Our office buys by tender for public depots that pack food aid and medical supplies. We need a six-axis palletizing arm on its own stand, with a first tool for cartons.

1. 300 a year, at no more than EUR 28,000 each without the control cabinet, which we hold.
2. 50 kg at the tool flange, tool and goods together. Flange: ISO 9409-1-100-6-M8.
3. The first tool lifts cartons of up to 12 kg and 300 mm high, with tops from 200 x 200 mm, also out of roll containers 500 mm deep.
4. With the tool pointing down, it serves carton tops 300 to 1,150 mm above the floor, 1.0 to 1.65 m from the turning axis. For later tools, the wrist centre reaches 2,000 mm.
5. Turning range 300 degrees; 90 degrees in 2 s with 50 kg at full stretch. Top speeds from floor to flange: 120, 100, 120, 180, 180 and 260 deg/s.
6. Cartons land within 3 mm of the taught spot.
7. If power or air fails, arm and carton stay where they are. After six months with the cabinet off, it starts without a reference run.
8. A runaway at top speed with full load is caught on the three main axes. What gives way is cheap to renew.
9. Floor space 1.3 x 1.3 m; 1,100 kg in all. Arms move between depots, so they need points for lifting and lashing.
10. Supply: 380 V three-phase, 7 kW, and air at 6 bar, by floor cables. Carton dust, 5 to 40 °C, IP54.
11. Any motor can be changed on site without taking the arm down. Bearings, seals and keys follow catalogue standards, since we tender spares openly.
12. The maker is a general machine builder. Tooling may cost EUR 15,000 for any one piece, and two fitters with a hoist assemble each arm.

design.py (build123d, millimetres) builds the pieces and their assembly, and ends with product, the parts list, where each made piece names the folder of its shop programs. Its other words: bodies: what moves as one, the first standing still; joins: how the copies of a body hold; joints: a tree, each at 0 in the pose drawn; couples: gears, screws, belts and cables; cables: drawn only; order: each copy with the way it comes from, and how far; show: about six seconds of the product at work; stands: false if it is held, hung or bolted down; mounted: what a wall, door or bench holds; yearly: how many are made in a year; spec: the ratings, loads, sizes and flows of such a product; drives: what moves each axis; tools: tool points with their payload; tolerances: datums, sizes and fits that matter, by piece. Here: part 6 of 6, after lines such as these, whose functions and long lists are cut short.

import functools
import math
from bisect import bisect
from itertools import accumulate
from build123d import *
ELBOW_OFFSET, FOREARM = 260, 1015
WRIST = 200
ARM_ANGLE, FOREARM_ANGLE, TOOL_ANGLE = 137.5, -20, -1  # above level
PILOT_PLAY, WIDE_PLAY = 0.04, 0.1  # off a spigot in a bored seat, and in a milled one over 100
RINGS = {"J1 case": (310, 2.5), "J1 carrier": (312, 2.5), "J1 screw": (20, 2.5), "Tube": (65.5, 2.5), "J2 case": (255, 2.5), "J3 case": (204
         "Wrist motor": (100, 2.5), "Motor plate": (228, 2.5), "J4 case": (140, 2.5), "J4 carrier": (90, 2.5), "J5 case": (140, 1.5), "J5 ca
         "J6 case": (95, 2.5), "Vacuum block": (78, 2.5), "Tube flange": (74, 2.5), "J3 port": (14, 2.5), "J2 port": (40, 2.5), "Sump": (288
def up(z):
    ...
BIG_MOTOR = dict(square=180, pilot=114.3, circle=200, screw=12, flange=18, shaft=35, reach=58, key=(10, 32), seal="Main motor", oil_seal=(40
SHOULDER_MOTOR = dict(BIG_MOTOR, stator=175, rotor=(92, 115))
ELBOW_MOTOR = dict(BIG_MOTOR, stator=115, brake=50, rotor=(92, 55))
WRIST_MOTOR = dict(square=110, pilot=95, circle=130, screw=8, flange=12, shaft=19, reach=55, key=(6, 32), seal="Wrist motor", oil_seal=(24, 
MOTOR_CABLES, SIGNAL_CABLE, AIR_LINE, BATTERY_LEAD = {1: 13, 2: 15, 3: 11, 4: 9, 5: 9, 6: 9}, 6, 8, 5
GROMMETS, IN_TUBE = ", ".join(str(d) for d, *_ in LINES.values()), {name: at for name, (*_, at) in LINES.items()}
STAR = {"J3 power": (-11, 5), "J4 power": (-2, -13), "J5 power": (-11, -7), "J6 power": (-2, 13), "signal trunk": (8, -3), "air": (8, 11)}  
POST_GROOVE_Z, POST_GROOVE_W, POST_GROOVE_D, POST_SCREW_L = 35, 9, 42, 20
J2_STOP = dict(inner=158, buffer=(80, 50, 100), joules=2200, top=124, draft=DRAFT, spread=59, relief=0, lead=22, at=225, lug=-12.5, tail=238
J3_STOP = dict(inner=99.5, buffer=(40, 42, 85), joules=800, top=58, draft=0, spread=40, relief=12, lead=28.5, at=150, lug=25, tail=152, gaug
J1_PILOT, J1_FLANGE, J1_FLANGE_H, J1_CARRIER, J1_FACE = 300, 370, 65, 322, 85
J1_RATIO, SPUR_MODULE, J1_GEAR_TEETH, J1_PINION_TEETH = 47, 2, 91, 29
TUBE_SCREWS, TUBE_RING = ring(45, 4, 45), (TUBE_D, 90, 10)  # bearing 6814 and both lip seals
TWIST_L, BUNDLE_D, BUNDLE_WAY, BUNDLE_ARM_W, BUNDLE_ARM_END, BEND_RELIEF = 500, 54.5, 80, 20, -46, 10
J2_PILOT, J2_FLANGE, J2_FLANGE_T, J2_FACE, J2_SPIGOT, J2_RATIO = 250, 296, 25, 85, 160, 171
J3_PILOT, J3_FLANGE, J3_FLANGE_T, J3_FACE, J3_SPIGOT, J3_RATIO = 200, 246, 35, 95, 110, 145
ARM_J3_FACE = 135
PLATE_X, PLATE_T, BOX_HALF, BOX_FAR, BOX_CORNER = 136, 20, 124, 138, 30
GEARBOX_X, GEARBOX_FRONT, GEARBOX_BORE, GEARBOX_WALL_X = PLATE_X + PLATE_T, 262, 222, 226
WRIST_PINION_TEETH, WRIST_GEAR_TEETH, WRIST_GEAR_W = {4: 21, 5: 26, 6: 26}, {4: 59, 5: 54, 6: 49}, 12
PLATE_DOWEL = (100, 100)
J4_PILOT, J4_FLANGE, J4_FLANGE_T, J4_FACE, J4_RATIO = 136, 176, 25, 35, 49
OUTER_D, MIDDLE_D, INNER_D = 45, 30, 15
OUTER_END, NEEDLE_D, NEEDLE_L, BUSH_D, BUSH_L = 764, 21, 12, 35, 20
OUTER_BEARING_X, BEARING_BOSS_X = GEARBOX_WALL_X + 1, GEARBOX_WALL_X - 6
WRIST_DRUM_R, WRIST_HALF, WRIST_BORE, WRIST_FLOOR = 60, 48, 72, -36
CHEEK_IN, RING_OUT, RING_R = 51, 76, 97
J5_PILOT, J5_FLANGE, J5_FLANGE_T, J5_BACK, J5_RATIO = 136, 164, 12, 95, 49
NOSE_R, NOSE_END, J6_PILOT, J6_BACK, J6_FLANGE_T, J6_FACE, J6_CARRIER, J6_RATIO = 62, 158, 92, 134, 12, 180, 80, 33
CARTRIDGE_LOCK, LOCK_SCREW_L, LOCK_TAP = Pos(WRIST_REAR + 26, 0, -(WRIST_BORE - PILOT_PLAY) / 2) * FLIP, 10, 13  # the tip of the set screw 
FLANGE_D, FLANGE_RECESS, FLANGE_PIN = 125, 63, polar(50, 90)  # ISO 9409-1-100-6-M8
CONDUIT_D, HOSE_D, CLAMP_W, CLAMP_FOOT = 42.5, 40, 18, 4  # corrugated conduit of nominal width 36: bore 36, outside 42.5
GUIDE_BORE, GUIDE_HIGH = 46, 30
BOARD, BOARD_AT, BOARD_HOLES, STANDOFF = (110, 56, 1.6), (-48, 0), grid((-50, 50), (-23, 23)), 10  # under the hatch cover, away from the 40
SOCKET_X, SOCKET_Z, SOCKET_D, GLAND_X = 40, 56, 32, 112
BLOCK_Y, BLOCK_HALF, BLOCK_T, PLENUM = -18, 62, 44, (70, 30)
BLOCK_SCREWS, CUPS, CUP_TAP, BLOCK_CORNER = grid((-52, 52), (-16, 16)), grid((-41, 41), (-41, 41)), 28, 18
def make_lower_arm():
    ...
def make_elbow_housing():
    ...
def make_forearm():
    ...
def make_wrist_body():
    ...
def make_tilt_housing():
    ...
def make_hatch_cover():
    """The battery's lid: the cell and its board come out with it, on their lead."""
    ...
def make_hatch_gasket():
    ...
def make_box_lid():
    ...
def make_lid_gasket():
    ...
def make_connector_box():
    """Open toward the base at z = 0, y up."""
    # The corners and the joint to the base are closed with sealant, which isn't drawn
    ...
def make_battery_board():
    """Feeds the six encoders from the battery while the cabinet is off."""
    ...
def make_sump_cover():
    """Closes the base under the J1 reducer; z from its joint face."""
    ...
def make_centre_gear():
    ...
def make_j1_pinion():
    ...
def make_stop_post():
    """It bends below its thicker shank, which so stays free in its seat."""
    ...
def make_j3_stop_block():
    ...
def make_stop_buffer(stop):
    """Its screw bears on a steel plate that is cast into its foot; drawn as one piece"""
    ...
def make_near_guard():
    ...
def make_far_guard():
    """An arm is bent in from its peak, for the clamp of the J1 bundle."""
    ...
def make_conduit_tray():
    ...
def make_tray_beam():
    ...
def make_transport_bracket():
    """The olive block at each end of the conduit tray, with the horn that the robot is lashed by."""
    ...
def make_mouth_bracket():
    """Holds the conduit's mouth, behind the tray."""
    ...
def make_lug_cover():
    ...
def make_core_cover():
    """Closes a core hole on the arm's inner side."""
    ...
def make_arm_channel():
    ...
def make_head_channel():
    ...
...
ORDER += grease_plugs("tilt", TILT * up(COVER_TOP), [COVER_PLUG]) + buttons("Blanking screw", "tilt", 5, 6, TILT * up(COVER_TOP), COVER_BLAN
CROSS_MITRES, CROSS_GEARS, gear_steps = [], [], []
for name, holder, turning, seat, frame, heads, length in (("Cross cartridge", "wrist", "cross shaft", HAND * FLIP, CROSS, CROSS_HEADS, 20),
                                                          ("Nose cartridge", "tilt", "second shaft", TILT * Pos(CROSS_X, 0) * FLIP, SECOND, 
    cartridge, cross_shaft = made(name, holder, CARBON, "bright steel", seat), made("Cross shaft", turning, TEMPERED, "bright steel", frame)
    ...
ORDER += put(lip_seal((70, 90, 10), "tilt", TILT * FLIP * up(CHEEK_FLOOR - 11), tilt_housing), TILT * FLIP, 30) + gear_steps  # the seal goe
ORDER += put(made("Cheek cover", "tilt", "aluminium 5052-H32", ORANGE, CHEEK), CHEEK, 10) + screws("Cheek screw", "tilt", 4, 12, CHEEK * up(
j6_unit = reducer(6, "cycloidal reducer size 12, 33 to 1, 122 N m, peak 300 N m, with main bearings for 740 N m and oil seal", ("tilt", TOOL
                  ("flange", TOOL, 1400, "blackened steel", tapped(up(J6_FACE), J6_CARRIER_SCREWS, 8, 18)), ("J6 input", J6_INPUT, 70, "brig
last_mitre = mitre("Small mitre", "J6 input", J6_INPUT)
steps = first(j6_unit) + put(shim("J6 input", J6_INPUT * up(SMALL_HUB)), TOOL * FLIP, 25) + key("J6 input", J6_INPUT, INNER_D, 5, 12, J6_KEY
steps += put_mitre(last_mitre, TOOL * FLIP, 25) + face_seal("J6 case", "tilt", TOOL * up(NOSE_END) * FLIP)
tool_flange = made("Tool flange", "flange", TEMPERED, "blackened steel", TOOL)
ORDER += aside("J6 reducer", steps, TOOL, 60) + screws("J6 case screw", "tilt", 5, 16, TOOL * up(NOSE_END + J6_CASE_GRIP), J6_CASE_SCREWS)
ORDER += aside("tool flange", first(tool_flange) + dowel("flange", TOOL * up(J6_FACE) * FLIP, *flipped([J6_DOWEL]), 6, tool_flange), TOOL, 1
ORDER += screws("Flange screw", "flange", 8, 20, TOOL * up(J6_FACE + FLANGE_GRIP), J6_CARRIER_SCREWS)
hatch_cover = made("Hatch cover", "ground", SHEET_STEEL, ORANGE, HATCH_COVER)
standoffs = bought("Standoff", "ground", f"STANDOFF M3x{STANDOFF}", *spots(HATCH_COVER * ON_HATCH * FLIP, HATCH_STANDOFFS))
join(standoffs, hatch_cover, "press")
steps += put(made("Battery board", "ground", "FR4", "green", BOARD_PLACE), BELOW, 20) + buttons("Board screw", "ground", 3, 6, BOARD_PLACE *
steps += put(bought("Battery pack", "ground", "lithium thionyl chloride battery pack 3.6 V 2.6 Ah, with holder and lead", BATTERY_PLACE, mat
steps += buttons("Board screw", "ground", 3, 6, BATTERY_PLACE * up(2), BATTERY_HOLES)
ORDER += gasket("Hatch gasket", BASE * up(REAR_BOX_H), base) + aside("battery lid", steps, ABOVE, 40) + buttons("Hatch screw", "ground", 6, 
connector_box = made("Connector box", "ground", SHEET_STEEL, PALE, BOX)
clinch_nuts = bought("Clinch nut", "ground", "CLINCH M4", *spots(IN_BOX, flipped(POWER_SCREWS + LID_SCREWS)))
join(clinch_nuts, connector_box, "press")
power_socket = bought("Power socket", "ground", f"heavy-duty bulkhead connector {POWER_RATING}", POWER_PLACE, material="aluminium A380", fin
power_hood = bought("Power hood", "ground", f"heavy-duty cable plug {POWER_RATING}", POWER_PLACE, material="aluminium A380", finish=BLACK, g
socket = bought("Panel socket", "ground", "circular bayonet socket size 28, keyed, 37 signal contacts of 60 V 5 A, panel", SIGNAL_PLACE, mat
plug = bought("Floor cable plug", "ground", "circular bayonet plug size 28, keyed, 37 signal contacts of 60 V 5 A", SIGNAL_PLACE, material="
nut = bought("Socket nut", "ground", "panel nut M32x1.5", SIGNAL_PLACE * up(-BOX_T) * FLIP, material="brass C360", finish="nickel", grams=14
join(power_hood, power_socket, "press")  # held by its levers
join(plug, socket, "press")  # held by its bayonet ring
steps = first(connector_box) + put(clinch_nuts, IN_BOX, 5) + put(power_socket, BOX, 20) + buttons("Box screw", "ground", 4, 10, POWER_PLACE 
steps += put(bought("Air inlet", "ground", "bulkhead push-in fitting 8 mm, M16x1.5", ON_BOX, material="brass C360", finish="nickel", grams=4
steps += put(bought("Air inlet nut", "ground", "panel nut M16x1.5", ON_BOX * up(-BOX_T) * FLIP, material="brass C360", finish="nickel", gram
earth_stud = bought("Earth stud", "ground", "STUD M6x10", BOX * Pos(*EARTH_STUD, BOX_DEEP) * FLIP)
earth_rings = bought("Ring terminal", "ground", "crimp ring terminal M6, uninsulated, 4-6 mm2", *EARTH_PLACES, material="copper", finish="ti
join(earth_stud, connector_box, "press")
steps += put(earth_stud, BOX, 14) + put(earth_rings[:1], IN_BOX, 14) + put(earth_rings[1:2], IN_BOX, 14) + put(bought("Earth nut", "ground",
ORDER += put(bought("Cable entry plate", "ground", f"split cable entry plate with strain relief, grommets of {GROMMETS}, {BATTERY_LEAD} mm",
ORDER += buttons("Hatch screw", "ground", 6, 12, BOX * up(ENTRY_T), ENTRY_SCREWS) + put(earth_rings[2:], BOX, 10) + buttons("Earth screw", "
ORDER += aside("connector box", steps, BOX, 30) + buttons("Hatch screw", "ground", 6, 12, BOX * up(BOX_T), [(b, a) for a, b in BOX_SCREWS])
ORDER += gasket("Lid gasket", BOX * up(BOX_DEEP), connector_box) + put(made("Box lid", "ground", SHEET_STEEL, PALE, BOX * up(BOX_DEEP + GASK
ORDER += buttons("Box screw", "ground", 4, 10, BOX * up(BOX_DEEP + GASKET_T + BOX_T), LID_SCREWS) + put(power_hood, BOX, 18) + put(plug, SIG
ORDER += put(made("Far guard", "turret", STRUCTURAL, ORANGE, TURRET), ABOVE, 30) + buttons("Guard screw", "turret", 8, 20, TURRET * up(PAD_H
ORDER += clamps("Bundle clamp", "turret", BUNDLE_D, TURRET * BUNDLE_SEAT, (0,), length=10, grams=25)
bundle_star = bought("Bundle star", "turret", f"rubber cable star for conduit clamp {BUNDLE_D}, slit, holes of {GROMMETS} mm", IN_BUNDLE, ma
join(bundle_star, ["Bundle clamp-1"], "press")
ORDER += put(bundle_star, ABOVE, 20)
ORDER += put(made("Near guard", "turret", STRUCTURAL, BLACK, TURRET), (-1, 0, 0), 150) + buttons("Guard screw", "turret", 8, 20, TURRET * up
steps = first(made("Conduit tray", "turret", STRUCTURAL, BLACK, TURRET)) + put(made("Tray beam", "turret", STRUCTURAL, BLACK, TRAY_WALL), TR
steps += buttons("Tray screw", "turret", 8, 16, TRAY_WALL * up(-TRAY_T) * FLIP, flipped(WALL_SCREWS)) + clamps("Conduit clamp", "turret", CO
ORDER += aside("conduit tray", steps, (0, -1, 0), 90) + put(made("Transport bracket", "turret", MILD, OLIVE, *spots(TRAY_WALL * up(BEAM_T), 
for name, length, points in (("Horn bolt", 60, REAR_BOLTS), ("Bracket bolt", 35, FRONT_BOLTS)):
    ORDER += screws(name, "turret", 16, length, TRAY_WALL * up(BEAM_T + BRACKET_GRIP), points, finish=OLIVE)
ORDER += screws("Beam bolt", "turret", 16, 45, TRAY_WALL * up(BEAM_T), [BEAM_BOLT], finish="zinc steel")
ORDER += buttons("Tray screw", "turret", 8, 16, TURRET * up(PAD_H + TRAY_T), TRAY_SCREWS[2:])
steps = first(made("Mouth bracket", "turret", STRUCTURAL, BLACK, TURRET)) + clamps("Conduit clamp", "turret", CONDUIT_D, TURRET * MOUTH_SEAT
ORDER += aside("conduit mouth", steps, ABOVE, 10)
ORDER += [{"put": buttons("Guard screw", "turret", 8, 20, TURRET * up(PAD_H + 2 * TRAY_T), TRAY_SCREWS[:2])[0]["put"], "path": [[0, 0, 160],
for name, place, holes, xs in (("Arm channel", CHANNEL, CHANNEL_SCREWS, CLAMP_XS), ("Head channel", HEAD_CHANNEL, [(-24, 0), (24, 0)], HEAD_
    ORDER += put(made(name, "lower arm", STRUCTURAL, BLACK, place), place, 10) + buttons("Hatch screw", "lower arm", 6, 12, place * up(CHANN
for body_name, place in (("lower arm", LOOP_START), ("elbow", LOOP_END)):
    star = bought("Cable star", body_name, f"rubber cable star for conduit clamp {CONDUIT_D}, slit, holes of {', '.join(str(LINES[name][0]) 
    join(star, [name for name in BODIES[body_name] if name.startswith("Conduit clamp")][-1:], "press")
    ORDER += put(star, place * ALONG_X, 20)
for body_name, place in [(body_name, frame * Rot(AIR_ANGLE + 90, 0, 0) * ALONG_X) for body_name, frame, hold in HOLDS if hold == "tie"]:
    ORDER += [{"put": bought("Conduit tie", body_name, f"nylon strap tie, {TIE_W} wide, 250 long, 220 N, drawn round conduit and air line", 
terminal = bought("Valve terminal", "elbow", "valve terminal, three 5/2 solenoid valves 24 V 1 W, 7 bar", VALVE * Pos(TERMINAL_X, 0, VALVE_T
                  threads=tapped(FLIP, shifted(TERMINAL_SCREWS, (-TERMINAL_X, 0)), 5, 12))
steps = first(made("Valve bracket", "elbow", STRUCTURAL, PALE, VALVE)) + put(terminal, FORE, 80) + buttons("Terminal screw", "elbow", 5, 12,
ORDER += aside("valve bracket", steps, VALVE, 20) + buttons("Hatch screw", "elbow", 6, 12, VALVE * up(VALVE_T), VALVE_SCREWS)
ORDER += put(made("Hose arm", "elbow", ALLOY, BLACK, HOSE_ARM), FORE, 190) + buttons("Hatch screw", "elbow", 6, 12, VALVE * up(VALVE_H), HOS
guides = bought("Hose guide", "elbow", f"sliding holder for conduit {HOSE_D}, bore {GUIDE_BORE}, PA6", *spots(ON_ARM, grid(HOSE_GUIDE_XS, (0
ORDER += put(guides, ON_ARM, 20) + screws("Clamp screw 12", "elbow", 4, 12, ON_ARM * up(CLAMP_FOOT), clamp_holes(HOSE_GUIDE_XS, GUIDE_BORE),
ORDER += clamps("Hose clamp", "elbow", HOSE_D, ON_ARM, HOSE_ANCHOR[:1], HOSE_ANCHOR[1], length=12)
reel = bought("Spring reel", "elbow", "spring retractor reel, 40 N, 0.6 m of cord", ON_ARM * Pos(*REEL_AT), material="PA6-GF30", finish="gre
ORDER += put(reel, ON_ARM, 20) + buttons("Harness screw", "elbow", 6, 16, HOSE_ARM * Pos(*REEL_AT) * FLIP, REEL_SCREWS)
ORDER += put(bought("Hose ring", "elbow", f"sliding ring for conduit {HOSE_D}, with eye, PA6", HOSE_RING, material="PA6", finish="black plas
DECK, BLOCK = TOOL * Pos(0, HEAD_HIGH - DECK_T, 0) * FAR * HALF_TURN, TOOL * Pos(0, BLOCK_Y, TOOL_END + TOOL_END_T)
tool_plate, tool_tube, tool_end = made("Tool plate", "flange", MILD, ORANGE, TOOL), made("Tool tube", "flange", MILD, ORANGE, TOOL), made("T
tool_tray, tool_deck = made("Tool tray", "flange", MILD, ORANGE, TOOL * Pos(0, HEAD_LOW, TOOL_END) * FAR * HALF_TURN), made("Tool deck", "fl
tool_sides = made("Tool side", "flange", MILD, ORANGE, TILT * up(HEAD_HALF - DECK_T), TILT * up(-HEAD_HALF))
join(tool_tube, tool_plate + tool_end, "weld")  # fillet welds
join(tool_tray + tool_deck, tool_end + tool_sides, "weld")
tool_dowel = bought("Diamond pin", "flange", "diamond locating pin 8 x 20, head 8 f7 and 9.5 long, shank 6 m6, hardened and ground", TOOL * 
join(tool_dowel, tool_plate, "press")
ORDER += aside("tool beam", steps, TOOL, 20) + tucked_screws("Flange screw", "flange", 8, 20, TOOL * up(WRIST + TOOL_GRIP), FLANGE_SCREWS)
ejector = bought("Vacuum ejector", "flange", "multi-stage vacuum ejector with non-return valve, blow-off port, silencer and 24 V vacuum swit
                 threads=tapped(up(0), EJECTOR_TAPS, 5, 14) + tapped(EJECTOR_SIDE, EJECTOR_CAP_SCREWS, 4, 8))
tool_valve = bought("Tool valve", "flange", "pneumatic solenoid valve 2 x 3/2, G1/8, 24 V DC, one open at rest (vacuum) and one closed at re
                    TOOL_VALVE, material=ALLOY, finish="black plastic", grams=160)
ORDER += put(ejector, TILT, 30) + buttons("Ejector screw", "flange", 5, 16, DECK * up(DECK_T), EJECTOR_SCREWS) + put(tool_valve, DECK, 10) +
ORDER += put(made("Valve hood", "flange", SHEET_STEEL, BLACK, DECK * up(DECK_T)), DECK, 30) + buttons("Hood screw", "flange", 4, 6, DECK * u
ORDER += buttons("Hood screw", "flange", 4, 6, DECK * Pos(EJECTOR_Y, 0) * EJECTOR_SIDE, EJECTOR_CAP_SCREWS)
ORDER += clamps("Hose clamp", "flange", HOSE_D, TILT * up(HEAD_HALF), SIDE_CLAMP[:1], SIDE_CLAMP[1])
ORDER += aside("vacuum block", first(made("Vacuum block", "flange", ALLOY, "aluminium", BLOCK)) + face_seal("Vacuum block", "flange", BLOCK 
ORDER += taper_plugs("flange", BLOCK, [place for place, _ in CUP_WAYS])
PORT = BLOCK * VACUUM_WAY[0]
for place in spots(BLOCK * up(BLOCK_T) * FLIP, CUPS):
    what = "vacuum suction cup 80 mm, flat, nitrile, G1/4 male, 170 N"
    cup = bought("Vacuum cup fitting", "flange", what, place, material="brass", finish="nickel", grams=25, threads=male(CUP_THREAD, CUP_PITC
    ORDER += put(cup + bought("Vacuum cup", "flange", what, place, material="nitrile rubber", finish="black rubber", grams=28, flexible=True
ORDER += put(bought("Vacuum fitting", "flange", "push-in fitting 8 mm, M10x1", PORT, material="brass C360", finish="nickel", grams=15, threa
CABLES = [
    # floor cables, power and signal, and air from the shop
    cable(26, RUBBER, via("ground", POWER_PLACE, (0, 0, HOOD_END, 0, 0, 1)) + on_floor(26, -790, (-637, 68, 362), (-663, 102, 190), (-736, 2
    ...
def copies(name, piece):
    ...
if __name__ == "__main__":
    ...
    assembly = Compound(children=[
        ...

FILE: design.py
        PLACES["Centre gear"][0] * make_centre_gear(),  # Centre gear-1
        PLACES["J1 case O-ring"][0] * make_o_ring(*RINGS["J1 case"]),  # J1 case O-ring-1
        PLACES["J1 carrier O-ring"][0] * make_o_ring(*RINGS["J1 carrier"]),  # J1 carrier O-ring-1
        *copies("J1 screw O-ring", make_o_ring(*RINGS["J1 screw"])),  # J1 screw O-ring
        *copies("Hub screw", make_cap_screw(6, 20)),  # Hub screw
        PLACES["Tube O-ring"][0] * make_o_ring(*RINGS["Tube"]),  # Tube O-ring-1
        PLACES["Stop post"][0] * make_stop_post(),  # Stop post-1
        *copies("J1 case screw", make_cap_screw(12, 45)),  # J1 case screw
        *copies("Stop screw", make_cap_screw(8, 25)),  # Stop screw
        *copies("J1 carrier screw", make_cap_screw(16, 110)),  # J1 carrier screw
        *copies("Base bolt", make_cap_screw(20, 55)),  # Base bolt
        PLACES["Cable grommet"][0] * make_cable_grommet(),  # Cable grommet-1
        *copies("Grease plug", make_grease_plug()),  # Grease plug
        PLACES["Main motor stator"][0] * make_motor_stator(BIG_MOTOR),  # Main motor stator-1
        PLACES["Main motor rotor"][0] * make_motor_rotor(BIG_MOTOR),  # Main motor rotor-1
        PLACES["Main motor brake"][0] * make_motor_brake(BIG_MOTOR),  # Main motor brake-1
        PLACES["Main motor encoder"][0] * make_motor_encoder(BIG_MOTOR),  # Main motor encoder-1
        PLACES["Main motor lip seal"][0] * make_lip_seal(*BIG_MOTOR["oil_seal"]),  # Main motor lip seal-1
        *copies("Main motor O-ring", make_o_ring(*RINGS["Main motor"])),  # Main motor O-ring
        *copies("Key 10x32", make_key(10, 32)),  # Key 10x32
        PLACES["J1 pinion"][0] * make_j1_pinion(),  # J1 pinion-1
        PLACES["End washer M8"][0] * sleeve(46, 8.4, 0, 3, 0.3),  # End washer M8-1
        PLACES["Pinion screw M8, thread lock"][0] * make_cap_screw(8, 20),  # Pinion screw M8, thread lock-1
        *copies("Motor screw M12", make_cap_screw(12, 40)),  # Motor screw M12
        *copies("Power plug", make_motor_plug(MOTOR_CABLES[2])),  # Power plug
        *copies("Encoder plug", make_motor_plug(SIGNAL_CABLE)),  # Encoder plug
        PLACES["J2 reducer case"][0] * make_j2_reducer_case(),  # J2 reducer case-1
        PLACES["J2 reducer carrier"][0] * make_j2_reducer_carrier(),  # J2 reducer carrier-1
        PLACES["J2 reducer input"][0] * make_input_gear(135),  # J2 reducer input-1
        PLACES["J2 case O-ring"][0] * make_o_ring(*RINGS["J2 case"]),  # J2 case O-ring-1
        *copies("J2 screw", make_cap_screw(10, 45)),  # J2 screw
        *copies("Input gear screw, thread lock", make_cap_screw(8, 40)),  # Input gear screw, thread lock
        PLACES["Lower arm"][0] * make_lower_arm(),  # Lower arm-1
        PLACES["J3 reducer case"][0] * make_j3_reducer_case(),  # J3 reducer case-1
        PLACES["J3 reducer carrier"][0] * make_j3_reducer_carrier(),  # J3 reducer carrier-1
        PLACES["J3 reducer input"][0] * make_input_gear(123),  # J3 reducer input-1
        PLACES["J3 case O-ring"][0] * make_o_ring(*RINGS["J3 case"]),  # J3 case O-ring-1
        PLACES["J3 carrier O-ring"][0] * make_o_ring(*RINGS["J3 carrier"]),  # J3 carrier O-ring-1
        *copies("J3 case screw", make_cap_screw(10, 55)),  # J3 case screw
        PLACES["J3 stop block"][0] * make_j3_stop_block(),  # J3 stop block-1
        *copies("J3 stop screw", make_cap_screw(10, 100)),  # J3 stop screw
        *copies("Core cover", make_core_cover()),  # Core cover
        *copies("Cover screw", make_button_screw(6, 12)),  # Cover screw
        *copies("J2 arm screw", make_cap_screw(10, 45)),  # J2 arm screw

        PLACES["Lug cover"][0] * make_lug_cover(),  # Lug cover-1
        PLACES["Elbow housing"][0] * make_elbow_housing(),  # Elbow housing-1
        PLACES["Outer tube"][0] * make_outer_tube(),  # Outer tube-1
        PLACES["Middle tube"][0] * make_middle_tube(),  # Middle tube-1
        PLACES["Inner shaft"][0] * make_inner_shaft(),  # Inner shaft-1
        PLACES["J4 gear"][0] * make_j4_gear(),  # J4 gear-1
        PLACES["J5 gear"][0] * make_j5_gear(),  # J5 gear-1
        PLACES["J6 gear"][0] * make_j6_gear(),  # J6 gear-1
        *copies("Dowel", make_dowel(8, 20)),  # Dowel
        PLACES["Bearing 6009 inner ring"][0] * make_inner_ring(45, 75, 16),  # Bearing 6009 inner ring-1
        PLACES["Bearing 6009 outer ring"][0] * make_outer_ring(45, 75, 16),  # Bearing 6009 outer ring-1
        PLACES["Lip seal 45"][0] * make_lip_seal(45, 62, 8),  # Lip seal 45-1
        *copies("J3 carrier screw", make_cap_screw(12, 50)),  # J3 carrier screw
        PLACES["Elbow motor stator"][0] * make_motor_stator(ELBOW_MOTOR),  # Elbow motor stator-1
        PLACES["Elbow motor rotor"][0] * make_motor_rotor(ELBOW_MOTOR),  # Elbow motor rotor-1
        PLACES["Elbow motor brake"][0] * make_motor_brake(ELBOW_MOTOR),  # Elbow motor brake-1
        PLACES["Elbow motor encoder"][0] * make_motor_encoder(ELBOW_MOTOR),  # Elbow motor encoder-1
        PLACES["Elbow motor lip seal"][0] * make_lip_seal(*ELBOW_MOTOR["oil_seal"]),  # Elbow motor lip seal-1
        PLACES["Tube bush"][0] * sleeve(BUSH_D, MIDDLE_D + 0.05, 0, BUSH_L, 0.3),  # Tube bush-1
        PLACES["Key 6x25"][0] * make_key(6, 25),  # Key 6x25-1
        PLACES["Forearm"][0] * make_forearm(),  # Forearm-1
        *copies("Forearm screw", make_cap_screw(8, 35)),  # Forearm screw
        PLACES["J4 reducer case"][0] * make_j4_reducer_case(),  # J4 reducer case-1
        PLACES["J4 reducer carrier"][0] * make_j4_reducer_carrier(),  # J4 reducer carrier-1
        PLACES["J4 reducer input"][0] * make_j4_reducer_input(),  # J4 reducer input-1
        PLACES["J4 case O-ring"][0] * make_o_ring(*RINGS["J4 case"]),  # J4 case O-ring-1
        PLACES["J4 carrier O-ring"][0] * make_o_ring(*RINGS["J4 carrier"]),  # J4 carrier O-ring-1
        *copies("J4 case screw", make_cap_screw(8, 30)),  # J4 case screw
        PLACES["Pinion cartridge"][0] * make_pinion_cartridge(),  # Pinion cartridge-1
        PLACES["Needle bearing cup"][0] * sleeve(NEEDLE_D, INNER_D + 0.04, 0, NEEDLE_L, 0.3),  # Needle bearing cup-1
        PLACES["Lip seal 30"][0] * make_lip_seal(30, 47, 7),  # Lip seal 30-1
        PLACES["Bearing 6006 inner ring"][0] * make_inner_ring(30, 55, 13),  # Bearing 6006 inner ring-1
        PLACES["Bearing 6006 outer ring"][0] * make_outer_ring(30, 55, 13),  # Bearing 6006 outer ring-1
        PLACES["J5 drive mitre"][0] * make_j5_drive_mitre(),  # J5 drive mitre-1
        *copies("Set screw", make_set_screw()),  # Set screw
        PLACES["Shim 30"][0] * sleeve(37, MIDDLE_D + 0.1, 0, SHIM),  # Shim 30-1
        *copies("Key 5x10", make_key(5, 10)),  # Key 5x10
        *copies("Small mitre", make_small_mitre()),  # Small mitre
        *copies("Key 5x12", make_key(5, 12)),  # Key 5x12
        *copies("Shim 15", sleeve(20, INNER_D + 0.1, 0, SHIM)),  # Shim 15
        PLACES["Motor plate"][0] * make_motor_plate(),  # Motor plate-1
        *copies("Bearing 6002 inner ring", make_inner_ring(15, 32, 9)),  # Bearing 6002 inner ring
        *copies("Bearing 6002 outer ring", make_outer_ring(15, 32, 9)),  # Bearing 6002 outer ring
        PLACES["Motor plate O-ring"][0] * make_o_ring(*RINGS["Motor plate"]),  # Motor plate O-ring-1
        *copies("Plate screw", make_cap_screw(8, 25)),  # Plate screw
        *copies("Wrist motor stator", make_motor_stator(WRIST_MOTOR)),  # Wrist motor stator
        *copies("Wrist motor rotor", make_motor_rotor(WRIST_MOTOR)),  # Wrist motor rotor
        *copies("Wrist motor brake", make_motor_brake(WRIST_MOTOR)),  # Wrist motor brake
        *copies("Wrist motor encoder", make_motor_encoder(WRIST_MOTOR)),  # Wrist motor encoder
        *copies("Wrist motor lip seal", make_lip_seal(*WRIST_MOTOR["oil_seal"])),  # Wrist motor lip seal
        *copies("Wrist motor O-ring", make_o_ring(*RINGS["Wrist motor"])),  # Wrist motor O-ring
        *copies("Key 6x32", make_key(6, 32)),  # Key 6x32
        PLACES["J6 pinion"][0] * make_j6_pinion(),  # J6 pinion-1
        *copies("End washer M6", sleeve(28, 6.4, 0, 3, 0.3)),  # End washer M6
        *copies("Pinion screw M6, thread lock", make_cap_screw(6, 25)),  # Pinion screw M6, thread lock
        *copies("Motor screw M8", make_cap_screw(8, 25)),  # Motor screw M8
        PLACES["J5 pinion"][0] * make_j5_pinion(),  # J5 pinion-1
        PLACES["J4 pinion"][0] * make_j4_pinion(),  # J4 pinion-1
        PLACES["Harness bracket"][0] * make_harness_bracket(),  # Harness bracket-1
        *copies("Harness screw", make_button_screw(6, 16)),  # Harness screw
        *copies("Clamp screw 8", make_cap_screw(4, 8)),  # Clamp screw 8
        PLACES["Wrist body"][0] * make_wrist_body(),  # Wrist body-1
        PLACES["Tilt housing"][0] * make_tilt_housing(),  # Tilt housing-1
        PLACES["Cartridge O-ring"][0] * make_o_ring(*RINGS["Cartridge"]),  # Cartridge O-ring-1
        *copies("Wrist screw", make_cap_screw(6, 25)),  # Wrist screw
        PLACES["J5 reducer case"][0] * make_j5_reducer_case(),  # J5 reducer case-1
        PLACES["J5 reducer carrier"][0] * make_j5_reducer_carrier(),  # J5 reducer carrier-1
        PLACES["J5 reducer input"][0] * make_j5_reducer_input(),  # J5 reducer input-1
        PLACES["J5 driven mitre"][0] * make_j5_driven_mitre(),  # J5 driven mitre-1
        PLACES["Key 6x14"][0] * make_key(6, 14),  # Key 6x14-1
        PLACES["J5 case O-ring"][0] * make_o_ring(*RINGS["J5 case"]),  # J5 case O-ring-1
        PLACES["J5 carrier O-ring"][0] * make_o_ring(*RINGS["J5 carrier"]),  # J5 carrier O-ring-1
        *copies("J5 carrier screw", make_cap_screw(8, 50)),  # J5 carrier screw
        *copies("J5 case screw", make_cap_screw(6, 25)),  # J5 case screw
        PLACES["Wrist cover O-ring"][0] * make_o_ring(*RINGS["Wrist cover"]),  # Wrist cover O-ring-1
        PLACES["Wrist cover"][0] * make_wrist_cover(),  # Wrist cover-1
        *copies("Wrist cover screw", make_cap_screw(5, 30)),  # Wrist cover screw
        *copies("Cross shaft", make_cross_shaft()),  # Cross shaft
        *copies("Cross gear", make_cross_gear()),  # Cross gear
        PLACES["Cheek cover"][0] * make_cheek_cover(),  # Cheek cover-1
        *copies("Cheek screw", make_cap_screw(4, 12)),  # Cheek screw
        PLACES["J6 reducer case"][0] * make_j6_reducer_case(),  # J6 reducer case-1
        PLACES["J6 reducer carrier"][0] * make_j6_reducer_carrier(),  # J6 reducer carrier-1
        PLACES["J6 reducer input"][0] * make_j6_reducer_input(),  # J6 reducer input-1
        PLACES["J6 case O-ring"][0] * make_o_ring(*RINGS["J6 case"]),  # J6 case O-ring-1
        PLACES["Tool flange"][0] * make_tool_flange(),  # Tool flange-1
        *copies("J6 case screw", make_cap_screw(5, 16)),  # J6 case screw
        *copies("Flange screw", make_cap_screw(8, 20)),  # Flange screw
        PLACES["Hatch cover"][0] * make_hatch_cover(),  # Hatch cover-1
        *copies("Hatch screw", make_button_screw(6, 12)),  # Hatch screw
        PLACES["Connector box"][0] * make_connector_box(),  # Connector box-1
        *copies("Standoff", sleeve(4.2, 3, 0, STANDOFF)),  # Standoff
        PLACES["Panel socket"][0] * make_panel_socket(),  # Panel socket-1
        PLACES["Socket nut"][0] * make_nut(SOCKET_D, 36, 5),  # Socket nut-1
        PLACES["Floor cable plug"][0] * make_floor_plug(),  # Floor cable plug-1
        PLACES["Air inlet"][0] * make_bulkhead_fitting(),  # Air inlet-1
        PLACES["Air inlet nut"][0] * make_nut(16, 20, 5),  # Air inlet nut-1
        PLACES["Battery board"][0] * make_battery_board(),  # Battery board-1
        *copies("Board screw", make_button_screw(3, 6)),  # Board screw
        PLACES["Battery pack"][0] * make_battery_pack(),  # Battery pack-1
        PLACES["Earth stud"][0] * sleeve(6, 0, 0, 10),  # Earth stud-1
        *copies("Ring terminal", make_ring_terminal()),  # Ring terminal
        PLACES["Earth nut"][0] * make_nut(6, 10, 5.2),  # Earth nut-1
        PLACES["Cable entry plate"][0] * make_cable_entry_plate(),  # Cable entry plate-1
        PLACES["Earth screw"][0] * make_button_screw(6, 10),  # Earth screw-1
        PLACES["Near guard"][0] * make_near_guard(),  # Near guard-1
        PLACES["Far guard"][0] * make_far_guard(),  # Far guard-1
        *copies("Guard screw", make_button_screw(8, 20)),  # Guard screw
        PLACES["Conduit tray"][0] * make_conduit_tray(),  # Conduit tray-1
        *copies("Transport bracket", make_transport_bracket()),  # Transport bracket
        *copies("Tray screw", make_button_screw(8, 16)),  # Tray screw
        *copies("Conduit clamp", make_conduit_clamp(CONDUIT_D)),  # Conduit clamp
        PLACES["Arm channel"][0] * make_arm_channel(),  # Arm channel-1
        PLACES["Head channel"][0] * make_head_channel(),  # Head channel-1
        PLACES["Valve terminal"][0] * make_valve_terminal(),  # Valve terminal-1
        PLACES["Valve bracket"][0] * make_valve_bracket(),  # Valve bracket-1
        *copies("Terminal screw", make_button_screw(5, 12)),  # Terminal screw
        PLACES["Hose arm"][0] * make_hose_arm(),  # Hose arm-1
        *copies("Hose clamp", make_conduit_clamp(HOSE_D)),  # Hose clamp
        *copies("Clamp screw 12", make_cap_screw(4, 12)),  # Clamp screw 12
        PLACES["Tool plate"][0] * make_tool_plate(),  # Tool plate-1
        PLACES["Tool tube"][0] * make_tool_tube(),  # Tool tube-1
        PLACES["Tool end"][0] * make_tool_end(),  # Tool end-1
        PLACES["Tool tray"][0] * make_tool_tray(),  # Tool tray-1
        PLACES["Tool deck"][0] * make_tool_deck(),  # Tool deck-1
        *copies("Tool side", make_tool_side()),  # Tool side
        PLACES["Diamond pin"][0] * make_diamond_pin(),  # Diamond pin-1
        PLACES["Vacuum ejector"][0] * make_vacuum_ejector(),  # Vacuum ejector-1
        PLACES["Tool valve"][0] * make_tool_valve(),  # Tool valve-1
        *copies("Ejector screw", make_button_screw(5, 16)),  # Ejector screw
        *copies("Valve screw", make_cap_screw(3, 22)),  # Valve screw
        PLACES["Valve hood"][0] * make_valve_hood(),  # Valve hood-1
        *copies("Hood screw", make_button_screw(4, 6)),  # Hood screw
        PLACES["Vacuum block"][0] * make_vacuum_block(),  # Vacuum block-1
        PLACES["Vacuum block O-ring"][0] * make_o_ring(*RINGS["Vacuum block"]),  # Vacuum block O-ring-1
        *copies("Block screw", make_cap_screw(8, 45)),  # Block screw
        *copies("Vacuum cup fitting", make_vacuum_cup_fitting()),  # Vacuum cup fitting
        *copies("Vacuum cup", make_vacuum_cup_cup()),  # Vacuum cup
        PLACES["Vacuum fitting"][0] * make_push_in_fitting(),  # Vacuum fitting-1
        PLACES["Shoulder motor stator"][0] * make_motor_stator(SHOULDER_MOTOR),  # Shoulder motor stator-1
        PLACES["Shoulder motor rotor"][0] * make_motor_rotor(SHOULDER_MOTOR),  # Shoulder motor rotor-1
        PLACES["Shoulder motor brake"][0] * make_motor_brake(SHOULDER_MOTOR),  # Shoulder motor brake-1
        PLACES["Shoulder motor encoder"][0] * make_motor_encoder(SHOULDER_MOTOR),  # Shoulder motor encoder-1
        PLACES["Shoulder motor lip seal"][0] * make_lip_seal(*SHOULDER_MOTOR["oil_seal"]),  # Shoulder motor lip seal-1
        *copies("J2 stop buffer", make_stop_buffer(J2_STOP)),  # J2 stop buffer
        *copies("J3 stop buffer", make_stop_buffer(J3_STOP)),  # J3 stop buffer
        PLACES["Long pinion screw M6, thread lock"][0] * make_cap_screw(6, 40),  # Long pinion screw M6, thread lock-1
        *copies("Small dowel", make_dowel(6, 16)),  # Small dowel
        *copies("Spring pin 28", make_spring_pin(28)),  # Spring pin 28
        *copies("Washer M6", make_washer(6)),  # Washer M6
        *copies("Washer M8", make_washer(8)),  # Washer M8
        *copies("Washer M12", make_washer(12)),  # Washer M12
        *copies("Washer M20", make_washer(20)),  # Washer M20
        *copies("Circlip 15", make_shaft_circlip(15)),  # Circlip 15
        *copies("Circlip 30", make_shaft_circlip(30)),  # Circlip 30
        *copies("Circlip 45", make_shaft_circlip(45)),  # Circlip 45
        PLACES["Circlip 55"][0] * make_bore_circlip(55),  # Circlip 55-1
        PLACES["Circlip 75"][0] * make_bore_circlip(75),  # Circlip 75-1
        PLACES["Tube flange O-ring"][0] * make_o_ring(*RINGS["Tube flange"]),  # Tube flange O-ring-1
        PLACES["J3 port O-ring"][0] * make_o_ring(*RINGS["J3 port"]),  # J3 port O-ring-1
        *copies("Bearing 6802 inner ring", make_inner_ring(15, 24, 5)),  # Bearing 6802 inner ring
        *copies("Bearing 6802 outer ring", make_outer_ring(15, 24, 5)),  # Bearing 6802 outer ring
        PLACES["Key 6x18"][0] * make_key(6, 18),  # Key 6x18-1
        PLACES["Narrow shim"][0] * sleeve(17.8, INNER_D + 0.1, 0, SHIM),  # Narrow shim-1
        PLACES["Shim 20"][0] * sleeve(28, 20.1, 0, SHIM),  # Shim 20-1
        *copies("Bearing spacer", sleeve(20, INNER_D + 0.1, 0, 9)),  # Bearing spacer
        *copies("Taper plug", make_taper_plug()),  # Taper plug
        *copies("Blanking screw", make_button_screw(5, 6)),  # Blanking screw
        *copies("Boss screw", make_button_screw(8, 10)),  # Boss screw
        PLACES["Hatch gasket"][0] * make_hatch_gasket(),  # Hatch gasket-1
        PLACES["Lid gasket"][0] * make_lid_gasket(),  # Lid gasket-1
        PLACES["Box lid"][0] * make_box_lid(),  # Box lid-1
        *copies("Clinch nut", make_clinch_nut()),  # Clinch nut
        *copies("Box screw", make_button_screw(4, 10)),  # Box screw
        PLACES["Power socket"][0] * make_power_socket(),  # Power socket-1
        PLACES["Power hood"][0] * make_power_hood(),  # Power hood-1
        PLACES["Tray beam"][0] * make_tray_beam(),  # Tray beam-1
        PLACES["Mouth bracket"][0] * make_mouth_bracket(),  # Mouth bracket-1
        *copies("Hose guide", make_conduit_clamp(GUIDE_BORE, GUIDE_HIGH)),  # Hose guide
        PLACES["Spring reel"][0] * make_spring_reel(),  # Spring reel-1
        PLACES["Hose ring"][0] * make_hose_ring(),  # Hose ring-1
        *copies("Cartridge set screw, thread sealant", make_set_screw(LOCK_SCREW_L)),  # Cartridge set screw, thread sealant
        PLACES["Spiral ring 15"][0] * make_spiral_ring(15),  # Spiral ring 15-1
        PLACES["Spiral ring 24"][0] * make_spiral_ring(24),  # Spiral ring 24-1
        PLACES["Nose spacer"][0] * sleeve(17.8, INNER_D + 0.1, 0, NOSE_SPACER),  # Nose spacer-1
        PLACES["Nose cartridge"][0] * make_nose_cartridge(),  # Nose cartridge-1
        *copies("Cross cartridge screw", make_cap_screw(5, 20)),  # Cross cartridge screw
        *copies("Nose cartridge screw", make_cap_screw(5, 16)),  # Nose cartridge screw
        PLACES["Bearing 6814 inner ring"][0] * make_inner_ring(*TUBE_RING),  # Bearing 6814 inner ring-1
        PLACES["Bearing 6814 outer ring"][0] * make_outer_ring(*TUBE_RING),  # Bearing 6814 outer ring-1
        *copies("Lip seal 70", make_lip_seal(70, 90, 10)),  # Lip seal 70
        PLACES["Lip seal 60"][0] * make_lip_seal(60, 80, 8),  # Lip seal 60-1
        PLACES["Cross cartridge"][0] * make_cross_cartridge(),  # Cross cartridge-1
        PLACES["Sump cover"][0] * make_sump_cover(),  # Sump cover-1
        PLACES["Sump O-ring"][0] * make_o_ring(*RINGS["Sump"]),  # Sump O-ring-1
        *copies("Sump screw", make_cap_screw(6, 22)),  # Sump screw
        PLACES["Cable holder"][0] * make_cable_holder(),  # Cable holder-1
        *copies("Holder screw", make_button_screw(5, 12)),  # Holder screw
        PLACES["Post screw"][0] * make_set_screw(POST_SCREW_L, 8),  # Post screw-1
        PLACES["J2 port O-ring"][0] * make_o_ring(*RINGS["J2 port"]),  # J2 port O-ring-1
        *copies("J3 wing screw", make_cap_screw(10, 60)),  # J3 wing screw
        *copies("Horn bolt", make_cap_screw(16, 60)),  # Horn bolt
        *copies("Bracket bolt", make_cap_screw(16, 35)),  # Bracket bolt
        PLACES["Beam bolt"][0] * make_cap_screw(16, 45),  # Beam bolt-1
        *copies("Cable clip", make_cable_clip()),  # Cable clip
        *copies("Clip screw", make_button_screw(5, 8)),  # Clip screw
        *copies("Cable star", make_cable_star(CONDUIT_D, STAR)),  # Cable star
        PLACES["Bundle clamp"][0] * make_conduit_clamp(BUNDLE_D),  # Bundle clamp-1
        *copies("Clamp screw 10", make_cap_screw(4, 10)),  # Clamp screw 10
        PLACES["Bundle star"][0] * make_cable_star(BUNDLE_D, IN_TUBE),  # Bundle star-1
        *copies("Conduit tie", make_conduit_tie()),  # Conduit tie
    ])


def hinge(name, on, moves, frame, limits=None):
    return {"name": name, "type": "hinge", "on": on, "moves": moves, "at": point(frame), "axis": heading(frame), **({"range": limits} if limits else {})}


def couple(follows, drive, ratio, between, **more):
    return {"follows": follows, "drive": drive, "ratio": ratio, "between": between, **more}


def drive(axis, rated, peak, speed, **more):
    return {"joint": f"J{axis}", "by": DRIVEN_BY[axis], "rated": rated, "peak": peak, "speed": speed, "brake": True, **more}


def located(face, register, pin_hole, zone):
    """A pin hole whose position is held to a piece's joint face and register."""
    return {"general": "ISO 2768-mK", "datums": [face, register], "features": [{"at": pin_hole, "position": zone}]}


ELBOW_BEND, WRIST_BEND = FOREARM_ANGLE - ARM_ANGLE, TOOL_ANGLE - FOREARM_ANGLE
product = {
    "name": "Six-axis palletizing robot arm",
    "yearly": 300,
    "pieces": PIECES,
    "bodies": BODIES,
    "joins": JOINS,
    "joints": [
        hinge("J1", "ground", "turret", J1_SEAT * up(J1_FLANGE_H / 2), [-170, 170]),
        hinge("J2", "turret", "lower arm", J2_UNIT, [90 - 130 - ARM_ANGLE, 90 + 65 - ARM_ANGLE]),
        hinge("J3", "lower arm", "elbow", ELBOW * up(ARM_J3_FACE - J3_FLANGE_T), [-165 - ELBOW_BEND, 55 - ELBOW_BEND]),
        hinge("J4", "elbow", "wrist", J4_UNIT, [-180, 180]),
        hinge("J5", "wrist", "tilt", HAND * up(RING_OUT), [-120 - WRIST_BEND, 120 - WRIST_BEND]),
        hinge("J6", "tilt", "flange", TOOL * up(NOSE_END), [-360, 360]),
        hinge("J1 input", "turret", "J1 input", J1_SEAT * up(J1_FLANGE_H)),
        *[hinge(f"J{axis} rotor", "turret" if axis < 3 else "elbow", f"J{axis} rotor", ROTORS[axis] * up(-10)) for axis in range(1, 7)],
        hinge("J4 shaft", "elbow", "J4 shaft", FORE * up(OUTER_BEARING_X + 8)),
        hinge("J5 shaft", "wrist", "J5 shaft", NECK_AXIS * up(PINION_BEARING_X + 6)),
        hinge("J5 input", "wrist", "J5 input", HAND * up(RING_OUT)),
        hinge("J6 shaft", "elbow", "J6 shaft", FORE * up(PLATE_FRONT - 4)),
        hinge("cross shaft", "wrist", "cross shaft", CROSS * up(WRIST_HALF)),
        hinge("second shaft", "tilt", "second shaft", SECOND * up(WRIST_HALF)),
        hinge("J6 input", "tilt", "J6 input", TOOL * up(J6_BACK + 12)),
    ],
    # The wrist is a differential: J4 also turns the J5 and J6 gearing, and J5 that of J6, and the controller makes up for it. Each couple names only its own axis
    "couples": [
        couple("J1 input", "J1", -J1_RATIO, [j1_unit[2], j1_unit[1]], unit=True),
        couple("J1 rotor", "J1 input", J1_GEAR_TEETH / J1_PINION_TEETH, PINIONS[1] + centre_gear),
        couple("J2 rotor", "J2", J2_RATIO, [j2_unit[2], j2_unit[1]], unit=True),
        couple("J3 rotor", "J3", J3_RATIO, [j3_unit[2], j3_unit[1]], unit=True),
        couple("J4 shaft", "J4", J4_RATIO, [j4_unit[2], j4_unit[1]], unit=True),
        couple("J5 input", "J5", J5_RATIO, [j5_unit[2], j5_unit[0]], unit=True),
        couple("J5 shaft", "J5 input", 1, drive_mitre + driven_mitre),
        couple("J6 input", "J6", J6_RATIO, [j6_unit[2], j6_unit[1]], unit=True),
        couple("second shaft", "J6 input", -1, CROSS_MITRES[1:] + last_mitre),
        couple("cross shaft", "second shaft", -1, CROSS_GEARS),
        couple("J6 shaft", "cross shaft", 1, inner_mitre + CROSS_MITRES[:1]),
        *[couple(f"J{axis} rotor", f"J{axis} shaft", -WRIST_GEAR_TEETH[axis] / WRIST_PINION_TEETH[axis], PINIONS[axis] + GEARS[axis]) for axis in (4, 5, 6)],
    ],
    # Rated: the motor's torque by the ratio at 85 %, or the reducer's rating if that is less. The J6 motor turns with J4 as well as J5
    "drives": [drive(1, 2000, 5000, 120), drive(2, 3700, 8000, 100), drive(3, 1470, 3800, 120), drive(4, 245, 610, 180), drive(5, 245, 610, 180, **{"with": "J4"}), drive(6, 122, 300, 260, **{"with": "J5"})],
    "tools": [{"on": tool_flange[0], "at": point(TOOL, 0, 0, WRIST), "payload_kg": 50}],  # at the flange, tool and carton together
    "cables": CABLES,
    "order": ORDER,
    "show": [
        {"move": {"J1": 40, "J2": -55, "J3": 52, "J4": 0, "J5": -86, "J6": 40}, "seconds": 1.4},  # down onto the conveyor
        {"move": {"J1": 20, "J2": -30, "J3": 48, "J4": 25, "J5": -100, "J6": 0}, "seconds": 0.8},  # lift
        {"move": {"J1": -135, "J2": -40, "J3": 55, "J4": -25, "J5": -100, "J6": -135}, "seconds": 1.6},  # swing to the pallet
        {"move": {"J1": -135, "J2": -68, "J3": 66, "J4": 0, "J5": -87, "J6": -135}, "seconds": 0.8},  # set down
        {"move": {"J1": 0, "J2": 0, "J3": 0, "J4": 0, "J5": 0, "J6": 0}, "seconds": 1.6},
    ],
    "tolerances": {
        "Tool flange": located((FLANGE_D / 2 - 4, 0, WRIST), (FLANGE_RECESS / 2, 0, WRIST - 3), (*FLANGE_PIN, WRIST - 4), 0.02),
        "Tool plate": located((FLANGE_D / 2 - 4, 0, WRIST), ((FLANGE_RECESS - PILOT_PLAY) / 2, 0, WRIST - 2), (*FLANGE_PIN, WRIST + 4), 0.02),
        "Motor plate": located((0, -BOX_HALF + 3, GEARBOX_X), ((GEARBOX_BORE - WIDE_PLAY) / 2, 0, GEARBOX_X + 4), (*PLATE_DOWEL, GEARBOX_X - 4), 0.05),
        "Elbow housing": located((GEARBOX_X, ELBOW_OFFSET - BOX_HALF + 4, 0), (GEARBOX_X + 3, ELBOW_OFFSET, GEARBOX_BORE / 2), (GEARBOX_X + 4, ELBOW_OFFSET + PLATE_DOWEL[1], -PLATE_DOWEL[0]), 0.05),
    },
    "stands": False,
    "mounted": floor_plate + studs,
    "spec": {"grams": 942000, "volts": 380, "watts": 7000, "ip": 54, "mates": [[tool_flange[0], "PCD 100"]],
             "flows": [{"of": "air", "bar": 0.8, "in": point(BLOCK, *CUPS[0], BLOCK_T + 4), "out": point(PORT, 0, 0, 8), "bore": 5}]},  # 0.8 bar under the air's pressure, not over it
}
